Hello,

We run training workshops and repair shops with small centre lathes. We need a four-jaw self-centring lathe chuck, worked by hand with a key. The machines have no air or hydraulics. Turners must centre round, square and octagonal stock in one movement. We expect to take 3,000 a year, at a middle price.

It has to hold bar from 5 mm, work up to 140 mm across, and bores from 50 to 140 mm. Bar of 35 mm must pass through. We want 20 kN of total grip with no more than 400 N from each hand, and run-out within 0.08 mm on ground bar. At least a third of the grip must remain at 4000 rpm on bar up to 35 mm, and at 3000 rpm on anything larger.

The spindle nose is camlock D1-4 to ISO 702-2: taper 63.513 mm at the face, 7°7'30" a side, on a 117 mm flange. It has three 16.7 mm holes for 15.875 mm studs on an 82.55 mm circle. The 19 mm cams lie radially, 17.5 mm behind the flange face and 11.1 mm beside the stud axes, and must lock between 90 and 180 degrees of turn.

Under our guard there is room for a body 180 mm across, reaching 110 mm from the flange to the jaw tips. Open jaws must clear a 250 mm swing. One person lifts the chuck on, so 12 kg is the limit.

It will live in coolant and chips, and our own fitters must be able to strip it with ordinary hand tools.

Regards,
Workshop equipment purchasing

# The design

**What the lathe and the turner ask for**

Total grip of 20 kN is 5 kN a jaw. I design for 24 kN, 6 kN a jaw, at 100 N m on the key. The hard cases are a jaw wound far out, where little of it is still guided, and a jaw at speed, where its own mass pulls it off the work.

The body is 160 mm across. At the full 180 mm, the same layout would weigh about 10 × (180/160)² = 12.7 kg, over the limit. The bore is 42 mm.

**One spiral for four jaws**

A flat scroll moves all four jaws together and leaves the middle open for bar. Its spiral has one start of 8 mm lead. The lead angle is atan(8 / (2π × 39)) = 1.9 degrees at the inner end and less further out, so it locks without a spring or catch. Two starts, with 16 mm lead, would give 3.7 degrees, too close to the 4.6 degree friction angle of greased steel at 0.08.

A 5 mm lead would lock too, but halves its pitch into a 2.5 mm land. With friction of 0.15 in the ways, which carry up to 13.6 kN at each end (worked out below), a jaw's teeth carry up to 6 + 2 × 0.15 × 13.6 = 10.1 kN. If one tooth takes it all, the 4 mm land sees 10100 × 2.6 / (20 × 4² / 6) = 490 MPa at its root. A 2.5 mm land would see over 1000 MPa.

The jaws' teeth are shifted by 2 mm from one jaw to the next, so every nose stands on the same circle. Dots on jaws and slots show which belongs where.

**Reaching 140 mm inside a 250 mm swing**

The jaws are 70 mm long and their noses work from radius 1.5 to 41 mm, which grips 3 to 82 mm. Fully open, their ends swing 2 × (41 + 70) = 222 mm. Gripping 140 mm work with the noses would swing 280 mm, so a second set, stepped the other way, takes 47 to 160 mm. Reversible tops on one set of bases would save steel, but each joint adds mass and another seat that has to repeat. The first set's curved risers hold bores from about 42 to 160 mm.

**Keeping the jaws upright**

Ribs 8 mm thick on the slot walls enter grooves in the jaws. With the jaw out at 41 mm, about 33 mm of it is still guided; the bevelled tip of its nose passes between the ribs. Grip at mid-nose acts 34 mm above the teeth: 6 kN × 34 / 22 = 9.3 kN at each end of the guided length. At the nose's top edge it is about 13.6 kN. The ways are hardened for this, and the noses are ground 0.03 mm closer at the top to allow for tipping.

The inner ends push the front body forward. With the jaws closed, 51 mm is guided and the push falls on the hub: at worst 4 × 6 kN × 50 / 34 = 35 kN. Four M6 class 12.9 screws through the hub, with some 13 kN of preload each, 52 kN in all, stand against it. With the jaws out, the push grows to 4 × 13.6 = 54 kN, but falls about midway between them and the six M8 screws in the rim, which share it.

**Torque from the key to the scroll**

A 10-tooth bevel pinion drives 50 teeth on the scroll's back. A second pinion opposite gives another place for the key. The tooth force at mid-face is 100 N m / 10.75 mm = 9.3 kN. Contact pressure is estimated at 2050 MPa at the pitch point and 2800 at worst. That is above the usual static pitting figure of 2400 and below the 4000 at which case-hardened steel dents. Module 3 would ease it, but would put the gear's outer end at 75 mm radius, where the pinion's head needs its bearing. The overload stays open: for 2400 MPa the teeth must be at least (2800 / 2400)² = 1.36 times as long, to be worked in before release.

The pinion's inner end runs in a bought 12 × 14 × 8 bronze bush with PTFE, at about 68 MPa. Its teeth are 29.75 mm across and must enter from the rim, so the seat is 34 mm and a hardened sleeve fills the space round the 28 mm head. Two half rings, through slots in the sleeve, lock the pinion into both bodies.

**Where the body splits**

The seam lies on the pinions' axis. Opening it frees the half rings, pinions and scroll with hex keys alone. The price is that the pinion seats are ground with both bodies screwed together, which makes them a pair for life.

The back body carries the spindle taper itself. A separate adapter would need about 22 mm for the stud threads; the 98 mm from flange to jaw tips would become 120 mm.

**Drawing onto the cams**

Each stud's notch is turned 15.6 degrees to follow its radial cam. Its centre is 16.5 mm from the face, 1 mm short of the cam's axis, so the turning cam draws the stud in. One turn of the M10 × 1 thread resets it by 1 mm. A lock screw's head lies in a flute and stops rotation.

**Steels and shop work**

At 3,000 a year the two C45 bodies and the 20MnCr5 scroll start as drop forgings, then are turned and milled. The slots run right across so a T-slot cutter can pass through. Spiral and jaw teeth are spark finished after hardening, which is slow. Jaws are milled from 16MnCr5 bar, case hardened and ground. Pinions (20MnCr5), sleeves (16MnCr5), studs and key parts (both 42CrMo4) are turned; the C45 half rings are laser cut. Screws, bushes and the oiler are bought.

**Putting it together**

Press the bushes into the back body. Slide in each pinion with its sleeve and one half ring uppermost, roll that ring down into its groove, and drop in the second. Lay in the greased scroll, lower the front body and tighten the screws. Wind in jaws 1 to 4 in order, then fit studs and lock screws. Last, on a spindle, grind each set of jaws under load by the marked pinion.

**Check against the request**

- Holding range: met; 3 to 160 mm outside with two jaw sets (asked: 5 to 140), bores 42 to 160 mm (50 to 140), 42 mm through (35). Four jaws at 90 degrees centre square and octagonal stock too.
- Grip: to be tested. Friction decides it; I estimate 25 kN at 100 N m. At the 24 kN rating, 20 kN needs 83 N m, or 380 N a hand with the hands 220 mm apart.
- Grip at speed: to be tested, since it rests on the grip at standstill. On 35 mm bar at 4000 rpm a jaw loses 0.35 kg × 419² × 0.050 m = 3.1 kN; of the requested 5 kN, 38% is left. The worst outside jaw at 3000 rpm loses 0.37 × 314² × 0.081 = 3.0 kN, which leaves 40%.
- Run-out: to be tested.
- Spindle fit: the sizes are met (taper 63.513 mm and 1 in 8 a side, studs 15.875 mm on 82.55 mm); cam locking angle to be tested.
- Room: met; 160 mm body (limit 180), 98 mm to the jaw tips (110), 222 mm swing (250).
- Mass: met, about 10 kg of the 12 without key and spare jaws.
- Stripping with hand tools: met; 5 and 6 mm hex keys fit every screw.
- Price: not costed; spark finishing is the main risk.

Weak spots remain. The slots are unsealed, so chips get in and the jaws need weekly cleaning. Whether that is enough in coolant has to be tested. Nothing stops a jaw outward: past the working stroke it hangs on one tooth, then leaves the spiral. A spinning chuck could throw it at the turner, so each jaw of both sets has a line milled in both sides, 39 mm behind its nose, that reaches the body's rim at the end of the working stroke. The lathe must never run with a line outside the rim. The lines only warn: the hazard stays open until the jaws get a removable stop. The key still needs an ejecting spring, lest it be left in a starting chuck. Above 66 mm bar, one of two working teeth may be the bevelled first one, whose strength must be worked out before release. No pipe may go on the key.

design.py (build123d, millimetres) builds the pieces and their assembly, and ends with product, the parts list, where each made piece names the folder of its shop programs. Its other words: bodies: what moves as one, the first standing still; joins: how the copies of a body hold; joints: a tree, each at 0 in the pose drawn; stops: copies that meet at the end of a range; couples: gears, screws, belts and cables; order: each copy with the way it comes from, and how far; show: about six seconds of the product at work; stands: false if it is held, hung or bolted down; mounted: what a wall, door or bench holds; comes_out: pulls right out; beside: lies by the product; part_of: the larger machine; yearly: how many are made in a year; spec: the ratings, loads, sizes and flows of such a product; turn: leaves its place by turning; tolerances: datums, sizes and fits that matter, by piece.

FILE: design.py
"""Four-jaw self-centring scroll chuck, 160 mm, with a D1-4 camlock mount.

Bodies, scroll and jaws have the chuck's axis as z, with the face at z = 0 and the spindle behind it at -z.
Pinion, sleeve, bush and half ring have their own axis as z, for the first two counted outward from the chuck's axis.
"""
from math import acos, cos, degrees, pi, radians, sin, tan

from build123d import *


# Fits
PLAY = 0.05  # the pinions' journals, taken off the shaft
GUIDE_PLAY = 0.02  # the jaws in their ways and the scroll on its hub
LOCATE = 0.01  # the spigot in its recess
EDGE = 0.5  # broken edges

# Bodies
BODY_R = 80
BORE_R = 21
SEAM_Z = -45  # the joint of the two bodies, and the height of the pinions' axis
BACK_Z = -66
FACE_CHAMFER = 1.5
BACK_CHAMFER = 1
HUB_R = 36  # the scroll's journal
HUB_FOOT_R, HUB_FOOT_Z = HUB_R + 0.4, -20
HUB_Z = -37
CAVITY_R = 64
CAVITY_Z = -15.8
SPIGOT_R, SPIGOT_Z = 64.5, -40  # centres the two bodies on each other
SPIGOT_RELIEF_W, SPIGOT_RELIEF_R = 1.5, SPIGOT_R - 0.5
RECESS_Z = SPIGOT_Z + 1
THRUST_R = 44.5  # the ring that backs the scroll
THRUST_Z = -33.5
HUB_ROOM_R = HUB_R + 0.5

# Jaw ways
JAWS = 4
SLOT_W = 20
RIB_TOP = -3
RIB_BOTTOM = -11
RIB_GAP = 13
UNDER_W = 21  # beside the jaw's teeth; its foot is guided by the slot's walls
SLOT_FLOOR = -20.5
NICK_W, NICK_DEPTH = 1.2, 0.8  # grinding relief over each rib

# Fitting marks: one to four dots on each slot's floor and under its jaws; a ring beside the pinion that is tightened to grind the jaws
DOT_D, DOT_DEPTH, DOT_PITCH, SLOT_DOTS_X, JAW_DOTS_X = 2, 0.3, 3, 71, 76.7
MASTER_Z, MASTER_R, MASTER_GROOVE_R, MASTER_DEPTH = -14, 1.5, 0.4, 0.15

# Screws, ISO 4762 class 12.9, locked by their preload: clearance hole, counterbore
M6_CLEAR, M6_CBORE = 6.6, 11
M8_CLEAR, M8_CBORE = 9, 14
FACE_SCREW_R, FACE_SCREW_ANGLE, FACE_SCREW_SINK = 31, 52, 7
FACE_SCREW_LENGTH = 40
REAR_SCREWS, REAR_SCREW_R, REAR_SCREW_SINK, REAR_SCREW_LENGTH = 6, 71, 8.5, 25
LOCK_SCREW_LENGTH, LOCK_SCREW_LEAD = 10, 2  # the lead clears the thread's run-out under the head
PITCH_OF = {6: 1, 8: 1.25, 10: 1}  # M6, M8, M10 x 1
TAP_PAST, DRILL_PAST = 1.6, 3.2  # pitches of full thread and of full hole beyond a screw's tip
DRILL_POINT = 118

# Press-in ball oiler, JB/T 7940.4, and its ways to both sides of the scroll
OILER_R, OILER_ANGLE, OILER_D = 30, 212, 6.03
OILER_LENGTH, OILER_SINK, OILER_SEAT = 6, 0.5, 7.5
OILER_SEAT_D = OILER_D - 0.05  # reamed
OIL_HOLE_D, OIL_GROOVE_W, OIL_GROOVE_DEPTH = 3, 3.175, 1
OIL_BRANCH_ANGLE, OIL_BRANCH_LENGTH = 35, 10.5  # from the hub's foot into the oil hole

# Camlock mount D1-4, DIN 55029 / ISO 702-2
TAPER_R, TAPER_SLOPE, TAPER_DEPTH = 63.513 / 2, 1 / 8, 13  # 1 in 4 on the diameter
TAPER_RELIEF_W, TAPER_RELIEF_R = 2, 31
STUDS, STUD_CIRCLE_R, STUD_D, STUD_THREAD = 3, 82.55 / 2, 15.875, 10
STUD_HOLE_D, STUD_SINK = 16.5, 6.5
STUD_SET = 2  # a stud can be screwed in so much further, to time its cam
STUD_IN, STUD_OUT, STUD_THREAD_LENGTH = STUD_SINK - STUD_SET, 32, 14
STUD_NECK_D, STUD_NECK_W, STUD_CHAMFER = 8.5, 2, 1
INDEX_W, INDEX_DEPTH = 0.5, 0.3  # the line that is set level with the back face
NOTCH_R, CAM_Z, CAM_ANGLE = 19.05 / 2, 17.5, 15.6  # takes the spindle's radial cam, which lies so many degrees beside the stud
CAM_OFFSET = STUD_CIRCLE_R * sin(radians(CAM_ANGLE))
CAM_DRAW = 1  # the notch's far flank stands so far in the cam's way, which draws the stud in by it
NOTCH_Z = CAM_Z - CAM_DRAW
LOCK_OFFSET, FLUTE_R, FLUTE_DEPTH, FLUTE_END = 11.5, STUD_D / 2, 1.8, 9  # the lock screw's head lies in the flute

# Bevel gears, shafts at 90 degrees; heights of teeth are in modules
PINIONS, PINION_ANGLE = 2, 135
MODULE, PINION_TEETH, SCROLL_TEETH = 2.5, 10, 50  # full key torque puts 2800 MPa on the flanks, which dent from 4000
PRESSURE_ANGLE = 30  # stout teeth, and one 60 degree cutter forms the scroll's flanks
SHIFT, BACKLASH = 0.1, 0.08
PINION_ADDENDUM, SCROLL_ADDENDUM, TIP_ROOM = 0.95, 0.75, 0.2
ROOT_R = 0.8  # in the scroll's gaps
HEEL = MODULE * SCROLL_TEETH / 2
TOE = 45
PITCH_R = MODULE * PINION_TEETH / 2
PINION_TIP_SLOPE = (PITCH_R + PINION_ADDENDUM * MODULE) / HEEL
SCROLL_TIP_SLOPE = (PITCH_R - SCROLL_ADDENDUM * MODULE) / HEEL
SCROLL_VEE_SLOPE = (PITCH_R + (SHIFT + (pi / 4 + BACKLASH / 2) / tan(radians(PRESSURE_ANGLE))) * MODULE) / HEEL  # where a gap's flanks would meet

# Pinion with its sleeve, pilot bush and pair of half rings
HEAD_D, HEAD_TOP = 28, 78
HEAD_BOTTOM, NECK_D = 65, 19.5
PILOT_D, BUSH_D, BUSH_LENGTH, BUSH_TIGHT = 12, 14, 8, 0.04  # wrapped bush, ISO 3547
POCKET_D, POCKET_END = 31, 44
PILOT_END = POCKET_END - BUSH_LENGTH
PILOT_HOLE_END = PILOT_END - 0.6
KEY_SQUARE, KEY_PILOT_D, KEY_SINK_D = 10.1, 10.3, 15.5  # takes a 10 mm square key
KEY_DEPTH, KEY_CHIP_ROOM = 12, 6
SEAT_D = 34  # finished with both bodies screwed together
SLEEVE_D = SEAT_D + 0.035  # the two bodies nip it
RING_Z, RING_T, RING_BORE, RING_D, RING_LEAD = 70, 3.1, 23.4, 38, 0.4
RING_SLOT_W, RING_ROOM, BRIDGE_W = 3.2, 0.2, 5

# Key
SHANK_D, SHANK_LENGTH, SHANK_CHAMFER = 22.225, 95, 1.5
TIP_SQUARE, TIP_D, TIP_LENGTH, TIP_FILLET, TIP_CONE = 10, 13, 18, 2.3, 12
CROSSBAR_D, CROSSBAR_LENGTH, CROSSBAR_Z = 12.5, 300, 81
CROSSBAR_TIGHT, CROSSBAR_FREE = 0.04, 0.1  # its middle is pressed in, its arms pass the hole

# Scroll
# Balancing takes up to 1 mm off the heavy side of its rim, which is drawn round
SCROLL_R = CAVITY_R - 0.5
END_PLAY = 0.05  # at each side
SCROLL_FRONT, SCROLL_BACK = CAVITY_Z - END_PLAY, THRUST_Z + END_PLAY
LEAD, LAND_W = 8, 4  # one start, growing anticlockwise: a key turned clockwise closes the jaws; under 2 degrees, so it locks
SPIRAL_START, SPIRAL_SWEEP, SPIRAL_ARC = 39, 1000, 40  # the land's middle radius at its start; degrees

NOSE_X, JAW_LENGTH, JAW_TOP, JAW_BASE = 9, 70, 32, -15.5
JAW_W = SLOT_W - GUIDE_PLAY
JAW_END = NOSE_X + JAW_LENGTH
NOSE_W, WEB_W = 3, 11
NOSE_R, NOSE_LEAN = 20, 0.03  # ground hollow, and closer at the top by as much as a jaw tips when it grips
STEP_H = 10
INSIDE, OUTSIDE = 1, -1  # the two sets, by the way along x that their steps fall; radii of hollow risers count negative
RISER_FROM_NOSE = {INSIDE: (19, 45), OUTSIDE: (47.5, 22)}  # the outside set grips 47 to 160 mm
STEP_CENTRE = {INSIDE: 0, OUTSIDE: NOSE_X + RISER_FROM_NOSE[OUTSIDE][0] - BODY_R}
STEPS = {way: [(way * (NOSE_X + u - STEP_CENTRE[way]), JAW_TOP - STEP_H * n) for n, u in enumerate(risers, 1)]
         for way, risers in RISER_FROM_NOSE.items()}  # riser's radius, pad's height
PAD_W, PAD_RISE, STEP_CHAMFER = 14.3, 1.2, 1
RELIEF_R, RELIEF_IN, RELIEF_UP, RELIEF_RAMP = 1.6, 0.3, 0.6, 25  # undercut at the foot of each riser
GRIP_UP, GRIP_DEPTH = 5.5, 1.3  # 90 degree groove in each riser
SERRATIONS, SERRATION_FIRST, SERRATION_PITCH, SERRATION_DEPTH = {INSIDE: 10, OUTSIDE: 5}, -12.5, 4.5, 1.6
JAW_TEETH, TOOTH_TIP, TOOTH_PLAY = 8, SLOT_FLOOR + 0.5, 0.2
TOOTH_T = LEAD - LAND_W - TOOTH_PLAY
TOOTH_HOLLOW_R, TOOTH_BULGE_R = 64, 36  # flatter than the outermost turn, rounder than the innermost
TOOTH_Y = LEAD / (2 * pi)  # where the spiral runs square to the slot
FIRST_TOOTH = SPIRAL_START - 3.5 * LEAD
# Wound on past OPEN, the jaws leave the spiral for cleaning: jaw 4 one lead further out, then 3, 2 and 1
CLOSE, OPEN = NOSE_X - NOSE_W / 2, 32  # jaw travel inward and outward with two teeth or more at work: bar from 3 to 82 mm
LIMIT_W, LIMIT_DEPTH, LIMIT_H = 1, 0.4, 10  # the line on a jaw's sides that reaches the body's rim at OPEN

ON_FLOOR = (Align.CENTER, Align.CENTER, Align.MIN)
HANGING = (Align.CENTER, Align.CENTER, Align.MAX)
JAW_ANGLES = {n: 360 * (n - 1) / JAWS for n in range(1, JAWS + 1)}
PINION_ANGLES = [PINION_ANGLE + 360 * k / PINIONS for k in range(PINIONS)]
REAR_SCREW_ANGLE = STUD_ANGLE = PINION_ANGLE + 30  # as far from both pinions as they can be
LOCK_SCREW_R = STUD_CIRCLE_R + LOCK_OFFSET
FACE_SCREW_TIP = -FACE_SCREW_SINK - FACE_SCREW_LENGTH
REAR_SCREW_TIP = BACK_Z + REAR_SCREW_SINK + REAR_SCREW_LENGTH
LOCK_SCREW_TIP = BACK_Z + STUD_SINK + LOCK_SCREW_LENGTH
STUD_TIP = BACK_Z + STUD_SINK + STUD_THREAD_LENGTH  # when it is screwed right in


def polar(r, angle):
    return r * cos(radians(angle)), r * sin(radians(angle))


def pinion_plane(angle):
    """z along the pinion, x toward the chuck's face."""
    return Plane((0, 0, SEAM_Z), x_dir=(0, 0, 1), z_dir=(*polar(1, angle), 0))


def point_length(d):
    return d / 2 / tan(radians(DRILL_POINT / 2))


def turned(outline):
    """A body of revolution about z, from its (r, z) corners."""
    with BuildPart() as body:
        with BuildSketch(Plane.XZ):
            Polygon(*outline, align=None)
        revolve(axis=Axis.Z)
    return body.part


def drilled(d, depth):
    """A blind hole with the drill's point, going down from z = 0."""
    return turned([(0, 0), (0, -depth - point_length(d)), (d / 2, -depth), (d / 2, 0)])


def thread_depth(d, screwed_in):
    return screwed_in + TAP_PAST * PITCH_OF[d]


def core_depth(d, screwed_in):
    return screwed_in + DRILL_PAST * PITCH_OF[d]


def tapped(d, screwed_in):
    """A blind thread with its core hole, for a screw that goes in so far below z = 0."""
    core, thread, hole = d - PITCH_OF[d], thread_depth(d, screwed_in), core_depth(d, screwed_in)
    return turned([(0, 0), (0, -hole - point_length(core)), (core / 2, -hole), (core / 2, -thread), (d / 2, -thread), (d / 2, 0)])


def dot_places(number, x):
    return [(x, DOT_PITCH * (k - (number - 1) / 2)) for k in range(number)]


def oil_branch():
    """At the hub's foot, with z pointing out of the hole."""
    return Plane(Rot(0, 0, OILER_ANGLE) * Pos(HUB_FOOT_R, 0, CAVITY_Z) * Rot(0, 180 - OIL_BRANCH_ANGLE, 0))


def make_front_body():
    hub = HUB_R - GUIDE_PLAY / 2
    with BuildPart() as body:
        add(turned([
            (BORE_R + FACE_CHAMFER, 0), (BORE_R, -FACE_CHAMFER), (BORE_R, HUB_Z + EDGE), (BORE_R + EDGE, HUB_Z),
            (hub - EDGE, HUB_Z), (hub, HUB_Z + EDGE), (hub, HUB_FOOT_Z), (HUB_FOOT_R, HUB_FOOT_Z), (HUB_FOOT_R, CAVITY_Z),
            (CAVITY_R, CAVITY_Z), (CAVITY_R, RECESS_Z), (SPIGOT_R, RECESS_Z), (SPIGOT_R, SEAM_Z + EDGE), (SPIGOT_R + EDGE, SEAM_Z),
            (BODY_R - EDGE, SEAM_Z), (BODY_R, SEAM_Z + EDGE), (BODY_R, -FACE_CHAMFER), (BODY_R - FACE_CHAMFER, 0)]))
        # Jaw ways: two slots right across, with a rib on each wall
        side, nick, under = SLOT_W / 2, SLOT_W / 2 + NICK_DEPTH, RIB_BOTTOM + GUIDE_PLAY
        for plane in (Plane.YZ, Plane.XZ):
            with BuildSketch(plane):
                Polygon((0, 0), (0, SLOT_FLOOR), (UNDER_W / 2, SLOT_FLOOR), (UNDER_W / 2, JAW_BASE), (side, JAW_BASE), (side, under),
                        (RIB_GAP / 2, under), (RIB_GAP / 2, RIB_TOP), (nick, RIB_TOP), (nick, RIB_TOP + NICK_W),
                        (side, RIB_TOP + NICK_W), (side, -EDGE), (side + EDGE, 0), align=None)
                mirror(about=Plane.YZ)
            extrude(amount=BODY_R, both=True, mode=Mode.SUBTRACT)
        # Fitting marks
        for number, angle in JAW_ANGLES.items():
            with Locations(Pos(0, 0, SLOT_FLOOR) * Rot(0, 0, angle)), Locations(*dot_places(number, SLOT_DOTS_X)):
                add(drilled(DOT_D, DOT_DEPTH), mode=Mode.SUBTRACT)
        with Locations(pinion_plane(PINION_ANGLE)), Locations((MASTER_Z - SEAM_Z, 0, BODY_R - MASTER_DEPTH + MASTER_GROOVE_R)):
            Torus(MASTER_R, MASTER_GROOVE_R, mode=Mode.SUBTRACT)
        # Face screws
        with PolarLocations(FACE_SCREW_R, JAWS, FACE_SCREW_ANGLE):
            CounterBoreHole(M6_CLEAR / 2, M6_CBORE / 2, FACE_SCREW_SINK)
            Cone(M6_CBORE / 2, M6_CBORE / 2 + EDGE, EDGE, align=HANGING, mode=Mode.SUBTRACT)
        # Oiler seat and oil hole; a branch leads to spiral and journal, a groove across the hub's end to the thrust ring
        with PolarLocations(OILER_R, 1, OILER_ANGLE):
            add(drilled(OILER_SEAT_D, OILER_SEAT), mode=Mode.SUBTRACT)
            Hole(OIL_HOLE_D / 2)
        with Locations(oil_branch().offset(OIL_HOLE_D)):
            add(drilled(OIL_HOLE_D, OIL_HOLE_D + OIL_BRANCH_LENGTH), mode=Mode.SUBTRACT)
        with BuildSketch(Plane.XY.offset(HUB_Z)):
            with PolarLocations(HUB_R, 1, OILER_ANGLE):
                SlotCenterToCenter(2 * (HUB_R - OILER_R), OIL_GROOVE_W)
        extrude(amount=OIL_GROOVE_DEPTH, mode=Mode.SUBTRACT)
        # Half seats for the sleeves, each with the groove for its half ring
        for angle in PINION_ANGLES:
            with Locations(pinion_plane(angle).offset(THRUST_R)):
                Cylinder(SEAT_D / 2, BODY_R, align=ON_FLOOR, mode=Mode.SUBTRACT)
            with Locations(pinion_plane(angle).offset(RING_Z)):
                Cylinder(RING_D / 2 + RING_ROOM, RING_SLOT_W, mode=Mode.SUBTRACT)
        # Threads for the rear screws
        with Locations(Pos(0, 0, SEAM_Z)), PolarLocations(REAR_SCREW_R, REAR_SCREWS, REAR_SCREW_ANGLE):
            add(Rot(180, 0, 0) * tapped(8, REAR_SCREW_TIP - SEAM_Z), mode=Mode.SUBTRACT)
    return body.part


def taper_radius(z):
    return TAPER_R - TAPER_SLOPE * (z - BACK_Z)


def make_back_body():
    spigot, floor = SPIGOT_R - LOCATE / 2, BACK_Z + TAPER_DEPTH
    relief = floor - TAPER_RELIEF_W
    with BuildPart() as body:
        add(turned([
            (BORE_R + EDGE, HUB_Z), (BORE_R, HUB_Z - EDGE), (BORE_R, floor + EDGE), (BORE_R + EDGE, floor),
            (TAPER_RELIEF_R, floor), (TAPER_RELIEF_R, relief), (taper_radius(relief), relief),
            (taper_radius(BACK_Z + EDGE), BACK_Z + EDGE), (TAPER_R + EDGE, BACK_Z),
            (BODY_R - BACK_CHAMFER, BACK_Z), (BODY_R, BACK_Z + BACK_CHAMFER), (BODY_R, SEAM_Z - EDGE), (BODY_R - EDGE, SEAM_Z),
            (SPIGOT_RELIEF_R, SEAM_Z), (SPIGOT_RELIEF_R, SEAM_Z + SPIGOT_RELIEF_W), (spigot, SEAM_Z + SPIGOT_RELIEF_W),
            (spigot, SPIGOT_Z - EDGE), (spigot - EDGE, SPIGOT_Z), (THRUST_R, SPIGOT_Z),
            (THRUST_R, THRUST_Z), (HUB_ROOM_R, THRUST_Z), (HUB_ROOM_R, HUB_Z)]))
        # Each pinion: half seat for the sleeve, groove for a half ring, pocket for the teeth, seat for the bush
        for angle in PINION_ANGLES:
            for d, end in ((SEAT_D, HEAD_BOTTOM), (POCKET_D, POCKET_END), (BUSH_D, PILOT_HOLE_END)):
                with Locations(pinion_plane(angle).offset(end)):
                    Cylinder(d / 2, BODY_R, align=ON_FLOOR, mode=Mode.SUBTRACT)
            with Locations(pinion_plane(angle).offset(RING_Z)):
                Cylinder(RING_D / 2 + RING_ROOM, RING_SLOT_W, mode=Mode.SUBTRACT)
        # Threads for the face screws
        with Locations(Pos(0, 0, HUB_Z)), PolarLocations(FACE_SCREW_R, JAWS, FACE_SCREW_ANGLE):
            add(tapped(6, HUB_Z - FACE_SCREW_TIP), mode=Mode.SUBTRACT)
        # From behind: rear screws, studs and their lock screws
        behind = Rot(180, 0, 0)
        with Locations(Pos(0, 0, BACK_Z)):
            with PolarLocations(REAR_SCREW_R, REAR_SCREWS, REAR_SCREW_ANGLE), Locations(behind):
                CounterBoreHole(M8_CLEAR / 2, M8_CBORE / 2, REAR_SCREW_SINK)
            with PolarLocations(STUD_CIRCLE_R, STUDS, STUD_ANGLE):
                Cylinder(STUD_HOLE_D / 2, STUD_SINK, align=ON_FLOOR, mode=Mode.SUBTRACT)
                add(behind * tapped(STUD_THREAD, STUD_TIP - BACK_Z), mode=Mode.SUBTRACT)
            with PolarLocations(LOCK_SCREW_R, STUDS, STUD_ANGLE):
                Cylinder(M6_CBORE / 2, STUD_SINK, align=ON_FLOOR, mode=Mode.SUBTRACT)
                add(behind * drilled(M6_CLEAR, STUD_SINK + LOCK_SCREW_LEAD), mode=Mode.SUBTRACT)
                add(behind * tapped(6, LOCK_SCREW_TIP - BACK_Z), mode=Mode.SUBTRACT)
    return body.part


def spiral(angle, offset=0):
    """A point on the land's middle line, or offset outward from it."""
    return polar(SPIRAL_START + LEAD * angle / 360 + offset, angle)


def scroll_gap(r):
    """The section of a tooth gap at radius r: its flanks run to the cones' apex on the chuck's axis."""
    vee, mouth = SCROLL_VEE_SLOPE * r, SCROLL_TIP_SLOPE * r - 0.2
    half = (vee - mouth) * tan(radians(PRESSURE_ANGLE))
    with BuildSketch(Plane((r, 0, SEAM_Z), x_dir=(0, 1, 0), z_dir=(1, 0, 0))) as gap:
        Polygon((-half, mouth), (half, mouth), (0, vee), align=None)
        fillet(gap.vertices().sort_by(Axis.Y)[-1], ROOT_R)
    return gap.sketch


def make_scroll():
    toe, heel = (SEAM_Z + SCROLL_TIP_SLOPE * r for r in (TOE, SCROLL_R))
    with BuildPart() as gap:
        loft([scroll_gap(TOE - 1), scroll_gap(SCROLL_R + 1)], ruled=True)
    with BuildPart() as scroll:
        add(turned([
            (HUB_R + EDGE, SLOT_FLOOR), (HUB_R, SLOT_FLOOR - EDGE), (HUB_R, SCROLL_BACK + EDGE), (HUB_R + EDGE, SCROLL_BACK),
            (TOE, SCROLL_BACK), (TOE, toe), (SCROLL_R, heel), (SCROLL_R, SLOT_FLOOR)]))
        # Bevel teeth
        with PolarLocations(0, SCROLL_TEETH, PINION_ANGLE):
            add(gap.part, mode=Mode.SUBTRACT)
        # The spiral land, with round ends that lead into the jaws' teeth
        with BuildSketch(Plane.XY.offset(SLOT_FLOOR)):
            with BuildLine():
                for flank in (-LAND_W / 2, LAND_W / 2):
                    for a in range(0, SPIRAL_SWEEP, SPIRAL_ARC):
                        ThreePointArc(*[spiral(a + SPIRAL_ARC * k / 2, flank) for k in range(3)])
                SagittaArc(spiral(0, LAND_W / 2), spiral(0, -LAND_W / 2), LAND_W / 2)
                SagittaArc(spiral(SPIRAL_SWEEP, -LAND_W / 2), spiral(SPIRAL_SWEEP, LAND_W / 2), LAND_W / 2)
            make_face()
        extrude(amount=SCROLL_FRONT - SLOT_FLOOR, dir=(0, 0, 1))
    return scroll.part


def pinion_gap(z):
    """The section of a tooth gap at z, with involute flanks and a round root."""
    m, alpha = MODULE * z / HEEL, radians(PRESSURE_ANGLE)
    pitch = PINION_TEETH * m / 2
    base, root, mouth = pitch * cos(alpha), pitch - (SCROLL_ADDENDUM + TIP_ROOM) * m, pitch + (PINION_ADDENDUM + 0.05) * m

    def flank(r, side):
        at = acos(base / r)
        half = (pi / 2 - 2 * SHIFT * tan(alpha)) / PINION_TEETH + tan(at) - at - tan(alpha) + alpha
        return polar(r, side * degrees(half))

    with BuildSketch(Plane.XY.offset(z)) as gap:
        with BuildLine():
            for side in (-1, 1):
                Spline(*[flank(base + (mouth - base) * (k / 5) ** 1.5, side) for k in range(6)])
            ThreePointArc(flank(base, -1), (root, 0), flank(base, 1))
            ThreePointArc(flank(mouth, -1), (mouth, 0), flank(mouth, 1))
        make_face()
    return gap.sketch


def make_pinion():
    head, pilot, groove = (HEAD_D - PLAY) / 2, (PILOT_D - PLAY) / 2, RING_BORE / 2 - RING_ROOM
    low, high = RING_Z - RING_SLOT_W / 2, RING_Z + RING_SLOT_W / 2
    with BuildPart() as gap:
        loft([pinion_gap(TOE - 0.5), pinion_gap(HEEL + 0.5)], ruled=True)
    with BuildPart() as pinion:
        add(turned([(0, TOE), (PINION_TIP_SLOPE * TOE, TOE), (PINION_TIP_SLOPE * HEEL, HEEL), (0, HEEL)]))
        with PolarLocations(0, PINION_TEETH, 180 / PINION_TEETH):
            add(gap.part, mode=Mode.SUBTRACT)
        # Pilot, and the head with its groove for the half rings
        add(turned([(0, PILOT_END), (pilot - EDGE, PILOT_END), (pilot, PILOT_END + EDGE), (pilot, TOE), (0, TOE)]))
        add(turned([
            (0, HEEL), (NECK_D / 2, HEEL), (NECK_D / 2, HEAD_BOTTOM), (head, HEAD_BOTTOM), (head, low), (groove, low),
            (groove, high), (head, high), (head, HEAD_TOP - EDGE), (head - EDGE, HEAD_TOP), (0, HEAD_TOP)]))
        # Key socket
        with Locations((0, 0, HEAD_TOP)):
            add(drilled(KEY_PILOT_D, KEY_DEPTH + KEY_CHIP_ROOM), mode=Mode.SUBTRACT)
            Cone(0, KEY_SINK_D / 2, KEY_SINK_D / 2, align=HANGING, mode=Mode.SUBTRACT)
            Box(KEY_SQUARE, KEY_SQUARE, KEY_DEPTH, align=HANGING, mode=Mode.SUBTRACT)
    return pinion.part


def make_sleeve():
    bore, outer = HEAD_D / 2, SLEEVE_D / 2
    with BuildPart() as sleeve:
        add(turned([
            (bore, HEAD_BOTTOM), (outer - EDGE, HEAD_BOTTOM), (outer, HEAD_BOTTOM + EDGE), (outer, HEAD_TOP - EDGE),
            (outer - EDGE, HEAD_TOP), (bore + EDGE, HEAD_TOP), (bore, HEAD_TOP - EDGE)]))
        # The half rings reach the pinion through two slots
        with Locations((0, 0, RING_Z)), PolarLocations((BRIDGE_W + SEAT_D) / 2, 2):
            Box(SEAT_D, 2 * SEAT_D, RING_SLOT_W, mode=Mode.SUBTRACT)
    return sleeve.part


def make_half_ring():
    with BuildPart() as ring:
        Cylinder(RING_D / 2, RING_T, align=ON_FLOOR)
        chamfer(ring.edges().filter_by(GeomType.CIRCLE), RING_LEAD)
        Hole(RING_BORE / 2)
        split(bisect_by=Plane.YZ.offset((BRIDGE_W + RING_ROOM) / 2))
    return ring.part


def make_pilot_bush():
    with BuildPart() as bush:
        Cylinder((BUSH_D + BUSH_TIGHT) / 2, BUSH_LENGTH, align=ON_FLOOR)
        Hole(PILOT_D / 2)
    return bush.part


def tooth_places(number):
    """The middles of a jaw's teeth: a quarter of the lead further out on each next jaw."""
    return [FIRST_TOOTH + LEAD * (k + (number - 1) / JAWS) for k in range(JAW_TEETH)]


def relief_points(riser, pad):
    """The undercut at a riser's foot: on the pad, both ends and the middle of its arc, on the riser."""
    r, z = riser - RELIEF_IN, pad + RELIEF_UP
    low, middle, high = [(r + u, z + v) for u, v in (polar(RELIEF_R, a) for a in (RELIEF_RAMP - 90, 180, 135))]
    return (low[0] + (pad - low[1]) / tan(radians(RELIEF_RAMP)), pad), low, middle, high, (riser, high[1] + riser - high[0])


def make_jaw(number, way):
    side, shoulder = JAW_W / 2, CLOSE + JAW_W / 2
    first, last = sorted(way * (x - STEP_CENTRE[way]) for x in (0, JAW_END + STEP_CHAMFER))
    with BuildPart() as steps:
        with BuildSketch(Plane.XZ):
            with BuildLine():
                run, top = [(last, TOOTH_TIP), (first, TOOTH_TIP), (first, JAW_TOP)], JAW_TOP
                for riser, pad in STEPS[way]:
                    on_pad, low, middle, high, on_riser = relief_points(riser, pad)
                    grip = pad + GRIP_UP
                    Polyline(*run, (riser - STEP_CHAMFER, top), (riser, top - STEP_CHAMFER), (riser, grip + GRIP_DEPTH),
                             (riser - GRIP_DEPTH, grip), (riser, grip - GRIP_DEPTH), on_riser, high)
                    ThreePointArc(high, middle, low)
                    top = pad - PAD_RISE
                    run = [low, on_pad, (riser + PAD_W, pad), (riser + PAD_W + PAD_RISE, top)]
                Polyline(*run, (last - 2 * STEP_CHAMFER, top), (last, top - 2 * STEP_CHAMFER), (last, TOOTH_TIP))
            make_face()
        revolve(axis=Axis.Z)
    with BuildSketch() as tooth:
        with Locations((TOOTH_T / 2 - TOOTH_BULGE_R, TOOTH_Y)):
            Circle(TOOTH_BULGE_R)
        with Locations((-TOOTH_T / 2 - TOOTH_HOLLOW_R, TOOTH_Y)):
            Circle(TOOTH_HOLLOW_R, mode=Mode.SUBTRACT)
        Rectangle(2 * LEAD, SLOT_W + 1, mode=Mode.INTERSECT)
    with BuildPart() as jaw:
        # Outline with the bevelled nose
        with BuildSketch(Plane.XY.offset(TOOTH_TIP)):
            Polygon((CLOSE, 0), (shoulder, -side), (JAW_END + 1, -side), (JAW_END + 1, side), (shoulder, side), align=None)
            Circle(JAW_END, mode=Mode.INTERSECT)
        extrude(amount=JAW_TOP - TOOTH_TIP)
        with Locations((NOSE_X - NOSE_R, 0, TOOTH_TIP)):
            Cone(NOSE_R, NOSE_R - NOSE_LEAN, JAW_TOP - TOOTH_TIP, rotation=(0, 0, 180), align=ON_FLOOR, mode=Mode.SUBTRACT)
        chamfer(jaw.edges().group_by(Axis.Z)[-1], EDGE)
        add(Pos(STEP_CENTRE[way], 0) * Rot(0, 0, 90) * steps.part, mode=Mode.INTERSECT)
        # Guide grooves; the foot's edges are broken, to clear the corners under the ribs
        with BuildSketch(Plane.YZ):
            Polygon((WEB_W / 2, RIB_TOP), (WEB_W / 2, RIB_BOTTOM), (side - EDGE, RIB_BOTTOM), (side, RIB_BOTTOM - EDGE), (side, RIB_TOP), align=None)
            mirror(about=Plane.YZ)
        extrude(amount=JAW_END, dir=(1, 0, 0), mode=Mode.SUBTRACT)
        # Serrations across the nose
        with BuildSketch(Plane.XZ):
            with Locations(*[(NOSE_X, SERRATION_FIRST + SERRATION_PITCH * k) for k in range(SERRATIONS[way])]):
                Polygon((SERRATION_DEPTH, 0), (-EDGE, SERRATION_DEPTH + EDGE), (-EDGE, -SERRATION_DEPTH - EDGE), align=None)
        extrude(amount=side, both=True, mode=Mode.SUBTRACT)
        # Limit lines, from the chuck's face up: the lathe must not run with one outside the rim
        with Locations(*[(BODY_R - OPEN - LIMIT_W / 2, y, 0) for y in (-side, side)]):
            Box(LIMIT_W, 2 * LIMIT_DEPTH, LIMIT_H, align=ON_FLOOR, mode=Mode.SUBTRACT)
        # Crescent teeth: all of the underside is cut away but them
        with BuildSketch(Plane.XY.offset(TOOTH_TIP)):
            Rectangle(2 * JAW_END, SLOT_W, align=(Align.MIN, Align.CENTER))
            with Locations(*[(x, 0) for x in tooth_places(number)]):
                add(tooth.sketch, mode=Mode.SUBTRACT)
        extrude(amount=JAW_BASE - TOOTH_TIP, mode=Mode.SUBTRACT)
        with Locations((0, 0, JAW_BASE)), Locations(*dot_places(number, JAW_DOTS_X)):
            add(Rot(180, 0, 0) * drilled(DOT_D, DOT_DEPTH), mode=Mode.SUBTRACT)
    return jaw.part


def make_key_shank():
    r, tip = SHANK_D / 2, TIP_D / 2
    with BuildPart() as shank:
        add(turned([(0, 0), (tip - 2 * EDGE, 0), (tip, 2 * EDGE), (tip, TIP_LENGTH), (r, TIP_LENGTH + TIP_CONE),
                    (r, SHANK_LENGTH - SHANK_CHAMFER), (r - SHANK_CHAMFER, SHANK_LENGTH), (0, SHANK_LENGTH)]))
        # The square's flats run out in a radius
        with BuildSketch(Plane.XZ, Plane.YZ):
            with GridLocations(TIP_SQUARE + TIP_D, 0, 2, 1):
                RectangleRounded(TIP_D, 2 * TIP_LENGTH, TIP_FILLET)
        extrude(amount=r, both=True, mode=Mode.SUBTRACT)
        with Locations(Plane.YZ), Locations((0, CROSSBAR_Z)):
            Hole(CROSSBAR_D / 2)
    return shank.part


def make_crossbar():
    seat, arm, end = (CROSSBAR_D + CROSSBAR_TIGHT) / 2, (CROSSBAR_D - CROSSBAR_FREE) / 2, CROSSBAR_LENGTH / 2
    with BuildPart() as bar:
        add(turned([(0, 0), (seat, 0), (seat, SHANK_D / 2), (arm, SHANK_D / 2 + SHANK_CHAMFER),
                    (arm, end - SHANK_CHAMFER), (arm - SHANK_CHAMFER, end), (0, end)]))
        mirror(about=Plane.XY)
    return bar.part


def make_stud():
    """z = 0 is the chuck's back face, and +z points into the spindle."""
    r, thread, neck, tip = STUD_D / 2, STUD_THREAD / 2, STUD_NECK_D / 2, -STUD_IN - STUD_THREAD_LENGTH
    with BuildPart() as stud:
        add(turned([
            (0, tip), (neck, tip), (thread, tip + thread - neck), (thread, -STUD_IN - STUD_NECK_W), (neck, -STUD_IN - STUD_NECK_W),
            (neck, -STUD_IN), (r, -STUD_IN), (r, 0), (r - INDEX_DEPTH, 0), (r - INDEX_DEPTH, INDEX_W), (r, INDEX_W),
            (r, STUD_OUT - STUD_CHAMFER), (r - STUD_CHAMFER, STUD_OUT), (0, STUD_OUT)]))
        with Locations((r - FLUTE_DEPTH + FLUTE_R, 0, FLUTE_END)):
            Cylinder(FLUTE_R, FLUTE_END + STUD_IN, align=HANGING, mode=Mode.SUBTRACT)
            Sphere(FLUTE_R, mode=Mode.SUBTRACT)
        with Locations(Rot(0, 0, CAM_ANGLE) * Pos(0, CAM_OFFSET, NOTCH_Z)):
            Cylinder(NOTCH_R, 2 * STUD_D, rotation=(0, 90, 0), mode=Mode.SUBTRACT)
    return stud.part


def make_screw(d, length):
    """ISO 4762 socket head cap screw."""
    head, key = {6: (10, 5), 8: (13, 6)}[d]
    with BuildPart() as screw:
        Cylinder(head / 2, d, align=ON_FLOOR)
        chamfer(screw.edges().sort_by(Axis.Z)[-1], EDGE)
        Cylinder(d / 2, length, align=HANGING)
        with BuildSketch(Plane.XY.offset(d)):
            RegularPolygon(key / 2, 6, major_radius=False)
        extrude(amount=-0.55 * d, mode=Mode.SUBTRACT)
    return screw.part


def make_oiler():
    with BuildPart() as oiler:
        Cylinder(OILER_D / 2, OILER_LENGTH, align=HANGING)
        Hole(OILER_D / 4, 1)
        with Locations((0, 0, -OILER_D / 3)):
            Sphere(OILER_D / 3)
    return oiler.part


CHUCK = Pos(0, 0, BODY_R) * Rot(90, 0, 0)  # the axis lies level, and the face looks to -y
BENCH = Pos(64, 248, 0) * Rot(0, 0, 68)
KEY_LEAN = degrees((SHANK_D - CROSSBAR_D + CROSSBAR_FREE) / CROSSBAR_LENGTH)
KEY = BENCH * Pos(0, CROSSBAR_Z, SHANK_D / 2) * Rot(90, 0, KEY_LEAN)
SPARES = dict(zip(JAW_ANGLES, BENCH * Pos(-JAW_END / 2, -3 * SLOT_W, -TOOTH_TIP) * GridLocations(JAW_END, 1.25 * SLOT_W, 2, 2)))


def around(r, count, start, z):
    return [CHUCK * Rot(0, 0, start + 360 * k / count) * Pos(r, 0, z) for k in range(count)]


def outward(angle):
    x, z = polar(1, angle)
    return [x, 0, z]


def point(angle, r, z):
    return list((CHUCK * Pos(*polar(r, angle), z)).position)


if __name__ == "__main__":
    pinion, sleeve, half_ring, bush, stud = make_pinion(), make_sleeve(), make_half_ring(), make_pilot_bush(), make_stud()
    face_screw, rear_screw, lock_screw = make_screw(6, FACE_SCREW_LENGTH), make_screw(8, REAR_SCREW_LENGTH), make_screw(6, LOCK_SCREW_LENGTH)
    seats, flip = [CHUCK * pinion_plane(a).location for a in PINION_ANGLES], Rot(180, 0, 0)
    assembly = Compound(children=[
        CHUCK * make_front_body(),  # Front body-1
        CHUCK * make_back_body(),  # Back body-1
        CHUCK * make_scroll(),  # Scroll-1
        CHUCK * Rot(0, 0, JAW_ANGLES[1]) * make_jaw(1, INSIDE),  # Jaw 1-1
        CHUCK * Rot(0, 0, JAW_ANGLES[2]) * make_jaw(2, INSIDE),  # Jaw 2-1
        CHUCK * Rot(0, 0, JAW_ANGLES[3]) * make_jaw(3, INSIDE),  # Jaw 3-1
        CHUCK * Rot(0, 0, JAW_ANGLES[4]) * make_jaw(4, INSIDE),  # Jaw 4-1
        *[seat * pinion for seat in seats],  # Pinion
        *[seat * sleeve for seat in seats],  # Sleeve
        *[seat * Rot(0, 0, turn) * Pos(0, 0, RING_Z - RING_T / 2) * half_ring for turn in (0, 180) for seat in seats],  # Half ring
        *[seat * Pos(0, 0, PILOT_END) * bush for seat in seats],  # Pilot bush
        *[place * flip * stud for place in around(STUD_CIRCLE_R, STUDS, STUD_ANGLE, BACK_Z)],  # Camlock stud
        *[place * flip * lock_screw for place in around(LOCK_SCREW_R, STUDS, STUD_ANGLE, BACK_Z + STUD_SINK)],  # Lock screw
        *[place * flip * rear_screw for place in around(REAR_SCREW_R, REAR_SCREWS, REAR_SCREW_ANGLE, BACK_Z + REAR_SCREW_SINK)],  # Rear screw
        *[place * face_screw for place in around(FACE_SCREW_R, JAWS, FACE_SCREW_ANGLE, -FACE_SCREW_SINK)],  # Face screw
        around(OILER_R, 1, OILER_ANGLE, -OILER_SINK)[0] * make_oiler(),  # Oiler-1
        SPARES[1] * make_jaw(1, OUTSIDE),  # Outside jaw 1-1
        SPARES[2] * make_jaw(2, OUTSIDE),  # Outside jaw 2-1
        SPARES[3] * make_jaw(3, OUTSIDE),  # Outside jaw 3-1
        SPARES[4] * make_jaw(4, OUTSIDE),  # Outside jaw 4-1
        KEY * make_key_shank(),  # Key shank-1
        KEY * Pos(0, 0, CROSSBAR_Z) * Rot(0, 90, 0) * make_crossbar(),  # Crossbar-1
    ])

RATIO = SCROLL_TEETH / PINION_TEETH
KEY_PER_MM = RATIO * 360 / LEAD
KEY_RANGE = [-OPEN * KEY_PER_MM, CLOSE * KEY_PER_MM]
# Spin leaves a third of the grip at 4500 rpm on bar to 36 mm, and at 3700 rpm on 82 mm; with the outside jaws, at 3600 rpm on 160 mm
KEY_TORQUE, GRIP = 100, 24000  # N m on the key; N on the work from all jaws together, at rest
FRONT, BEHIND = [0, -1, 0], [0, 1, 0]
SEAT_FITS = [{"at": [*polar((RING_Z + HEAD_TOP) / 2, a), SEAM_Z], "d": SEAT_D, "size": "H6"} for a in PINION_ANGLES]


def copies(name, count):
    return [f"{name}-{k}" for k in range(1, count + 1)]


product = {
    "name": "Four-jaw self-centring lathe chuck, 160 mm, D1-4",
    "yearly": 3000,
    "part_of": "lathe",
    "stands": False,
    "mounted": ["Back body-1"],
    "beside": ["Key shank-1", "Crossbar-1", *[f"Outside jaw {n}-1" for n in JAW_ANGLES]],
    "pieces": {
        "Front body": {"folder": "front_body", "material": "steel C45", "finish": "steel"},
        "Back body": {"folder": "back_body", "material": "steel C45", "finish": "steel", "threads": [
            {"male": False, "d": STUD_THREAD, "pitch": PITCH_OF[STUD_THREAD],
             "from": [*at, BACK_Z + STUD_SINK], "to": [*at, thread_depth(STUD_THREAD, STUD_TIP)]}
            for at in (polar(STUD_CIRCLE_R, STUD_ANGLE + 360 * k / STUDS) for k in range(STUDS))]},
        "Scroll": {"folder": "scroll", "material": "case-hardening steel 20MnCr5", "finish": "steel"},
        **{f"Jaw {n}": {"folder": f"jaw_{n}", "material": "case-hardening steel 16MnCr5", "finish": "steel"} for n in JAW_ANGLES},
        **{f"Outside jaw {n}": {"folder": f"outside_jaw_{n}", "material": "case-hardening steel 16MnCr5", "finish": "steel"} for n in JAW_ANGLES},
        "Pinion": {"folder": "pinion", "material": "case-hardening steel 20MnCr5", "finish": "steel"},
        "Sleeve": {"folder": "sleeve", "material": "case-hardening steel 16MnCr5", "finish": "steel"},
        "Half ring": {"folder": "half_ring", "material": "steel C45", "finish": "steel"},
        "Camlock stud": {"folder": "camlock_stud", "material": "alloy steel 42CrMo4", "finish": "blackened steel", "threads": [
            {"male": True, "d": STUD_THREAD, "pitch": PITCH_OF[STUD_THREAD],
             "from": [0, 0, -STUD_IN - STUD_NECK_W], "to": [0, 0, -STUD_IN - STUD_THREAD_LENGTH]}]},
        "Key shank": {"folder": "key_shank", "material": "alloy steel 42CrMo4", "finish": "blackened steel"},
        "Crossbar": {"folder": "crossbar", "material": "alloy steel 42CrMo4", "finish": "blackened steel"},
        "Pilot bush": {"bought": f"wrapped bush ISO 3547, {PILOT_D} x {BUSH_D} x {BUSH_LENGTH}, steel-backed sintered bronze with PTFE",
                       "finish": "bronze", "material": "bronze", "grams": 2.4},
        "Face screw": {"bought": f"ISO4762 M6x{FACE_SCREW_LENGTH}", "finish": "blackened steel"},
        "Rear screw": {"bought": f"ISO4762 M8x{REAR_SCREW_LENGTH}", "finish": "blackened steel"},
        "Lock screw": {"bought": f"ISO4762 M6x{LOCK_SCREW_LENGTH}", "finish": "blackened steel"},
        "Oiler": {"bought": "press-in ball oiler JB/T 7940.4, 6 x 6", "finish": "zinc steel", "material": "steel", "grams": 1},
    },
    "bodies": {
        "body": ["Back body-1", "Front body-1"],
        "scroll": ["Scroll-1"],
        "master pinion": ["Pinion-1"],
        "second pinion": ["Pinion-2"],
        **{f"jaw {n}": [f"Jaw {n}-1"] for n in JAW_ANGLES},
    },
    "joins": [["Oiler-1", "Front body-1", "press"], ["Crossbar-1", "Key shank-1", "press"],
              *[[bush, "Back body-1", "press"] for bush in copies("Pilot bush", PINIONS)],
              # The sleeves are larger than their seats: the screws press both halves onto them
              *[[sleeve, body, "press"] for sleeve in copies("Sleeve", PINIONS) for body in ("Back body-1", "Front body-1")]],
    "joints": [
        {"name": "key", "type": "hinge", "on": "body", "moves": "master pinion", "range": KEY_RANGE,
         "at": point(PINION_ANGLES[0], RING_Z, SEAM_Z), "axis": outward(PINION_ANGLES[0] + 180)},
        {"name": "idler", "type": "hinge", "on": "body", "moves": "second pinion",
         "at": point(PINION_ANGLES[1], RING_Z, SEAM_Z), "axis": outward(PINION_ANGLES[1] + 180)},
        {"name": "scroll", "type": "hinge", "on": "body", "moves": "scroll", "at": point(0, 0, SLOT_FLOOR), "axis": FRONT},
        *[{"name": f"slide {n}", "type": "slide", "on": "body", "moves": f"jaw {n}", "range": [-CLOSE, OPEN], "comes_out": True,
           "at": point(a, (BORE_R + BODY_R) / 2, (RIB_TOP + RIB_BOTTOM) / 2), "axis": outward(a)} for n, a in JAW_ANGLES.items()],
    ],
    "couples": [
        {"follows": "scroll", "drive": "key", "ratio": 1 / RATIO, "between": ["Scroll-1", "Pinion-1"]},
        {"follows": "idler", "drive": "scroll", "ratio": RATIO, "between": ["Pinion-2", "Scroll-1"]},
        *[{"follows": f"slide {n}", "drive": "scroll", "ratio": -LEAD / 360, "between": [f"Jaw {n}-1", "Scroll-1"]} for n in JAW_ANGLES],
    ],
    "stops": [{"joint": "key", "at": KEY_RANGE[1], "between": ["Jaw 1-1", "Jaw 2-1"]}],
    "order": [
        {"put": ["Back body-1"]},
        # Each pinion slides in with one half ring uppermost, which is then rolled down into the back body's groove
        *[step for n, a in enumerate(PINION_ANGLES, 1) for step in (
            {"put": [f"Pilot bush-{n}"], "from": outward(a), "travel": 50},
            {"group": f"pinion {n}", "steps": [
                {"put": [f"Pinion-{n}"]},
                {"put": [f"Sleeve-{n}"], "from": outward(a), "travel": 20},
                {"put": [f"Half ring-{n + PINIONS}"], "from": BEHIND, "travel": 25}]},
            {"put": [f"@pinion {n}"], "turn": {"at": point(a, RING_Z, SEAM_Z), "axis": outward(a), "angle": 180}, "from": outward(a), "travel": 50},
            {"put": [f"Half ring-{n}"], "from": FRONT, "travel": 25})],
        {"put": ["Scroll-1"], "from": FRONT, "travel": 20},
        {"group": "front", "steps": [{"put": ["Front body-1"]}, {"put": ["Oiler-1"], "from": FRONT, "travel": 10}]},
        {"put": ["@front"], "from": FRONT, "travel": 35},
        {"put": copies("Rear screw", REAR_SCREWS), "from": BEHIND, "travel": 40},
        {"put": copies("Face screw", JAWS), "from": FRONT, "travel": 55},
        # The scroll is turned, and the spiral's outer end draws in jaws 1 to 4, each in the slot that has its dots
        *[{"put": [f"Jaw {n}-1"], "from": outward(a), "travel": 75} for n, a in JAW_ANGLES.items()],
        # The studs are screwed in to their index lines, and only their lock screws keep that setting
        {"put": copies("Camlock stud", STUDS), "from": BEHIND, "travel": 25},
        *[{"put": [f"Lock screw-{k + 1}"],
           "path": [[0, LOCK_SCREW_LENGTH + 0.2, 0], [FLUTE_DEPTH * v for v in outward(STUD_ANGLE + 360 * k / STUDS)], [0, 45, 0]]}
          for k in range(STUDS)],
        {"group": "chuck key", "steps": [
            {"put": ["Key shank-1"]}, {"put": ["Crossbar-1"], "from": list(KEY.x_axis.direction), "travel": CROSSBAR_LENGTH / 2 + SHANK_D}]},
        {"put": ["@chuck key"], "from": [0, 0, 1], "travel": 25},
        {"put": [f"Outside jaw {n}-1" for n in JAW_ANGLES], "from": [0, 0, 1], "travel": 25},
    ],
    "show": [
        {"move": {"key": KEY_RANGE[0]}, "seconds": 2.5},
        {"move": {"key": KEY_RANGE[1]}, "seconds": 3},
        {"move": {"key": 0}, "seconds": 1},
    ],
    # The fits that centre the work, and the sleeves' nip
    "tolerances": {
        "Front body": {"features": [{"at": [HUB_R - GUIDE_PLAY / 2, 0, (SLOT_FLOOR + HUB_Z) / 2], "size": "h6"},
                                    {"at": [SPIGOT_R, 0, (SEAM_Z + RECESS_Z) / 2], "size": "H6"}, *SEAT_FITS]},
        "Back body": {"features": SEAT_FITS},
        "Scroll": {"features": [{"at": [HUB_R, 0, (SLOT_FLOOR + SCROLL_BACK) / 2], "size": "H6"}]},
        "Sleeve": {"features": [{"at": [SLEEVE_D / 2, 0, (RING_Z + HEAD_TOP) / 2], "size": "h6"}]},
    },
    "spec": {
        "size": [2 * BODY_R, JAW_TOP - BACK_Z + STUD_OUT, 2 * BODY_R],
        "grams": 10000,
        "mates": [["Back body-1", "D1-4 chuck"]],
        "work": [{"drive": "key", "by": "arm", "out": "slide 1", "travel": CLOSE + OPEN, "newtons": GRIP / JAWS, "rated": 1000 * KEY_TORQUE}],
        "loads": [{"joint": "key", "newton_metres": KEY_TORQUE},
                  *[{"on": f"Jaw {n}-1", "newtons": GRIP / JAWS, "way": outward(a), "at": point(a, NOSE_X, JAW_TOP / 2)}
                    for n, a in JAW_ANGLES.items()]],
    },
}
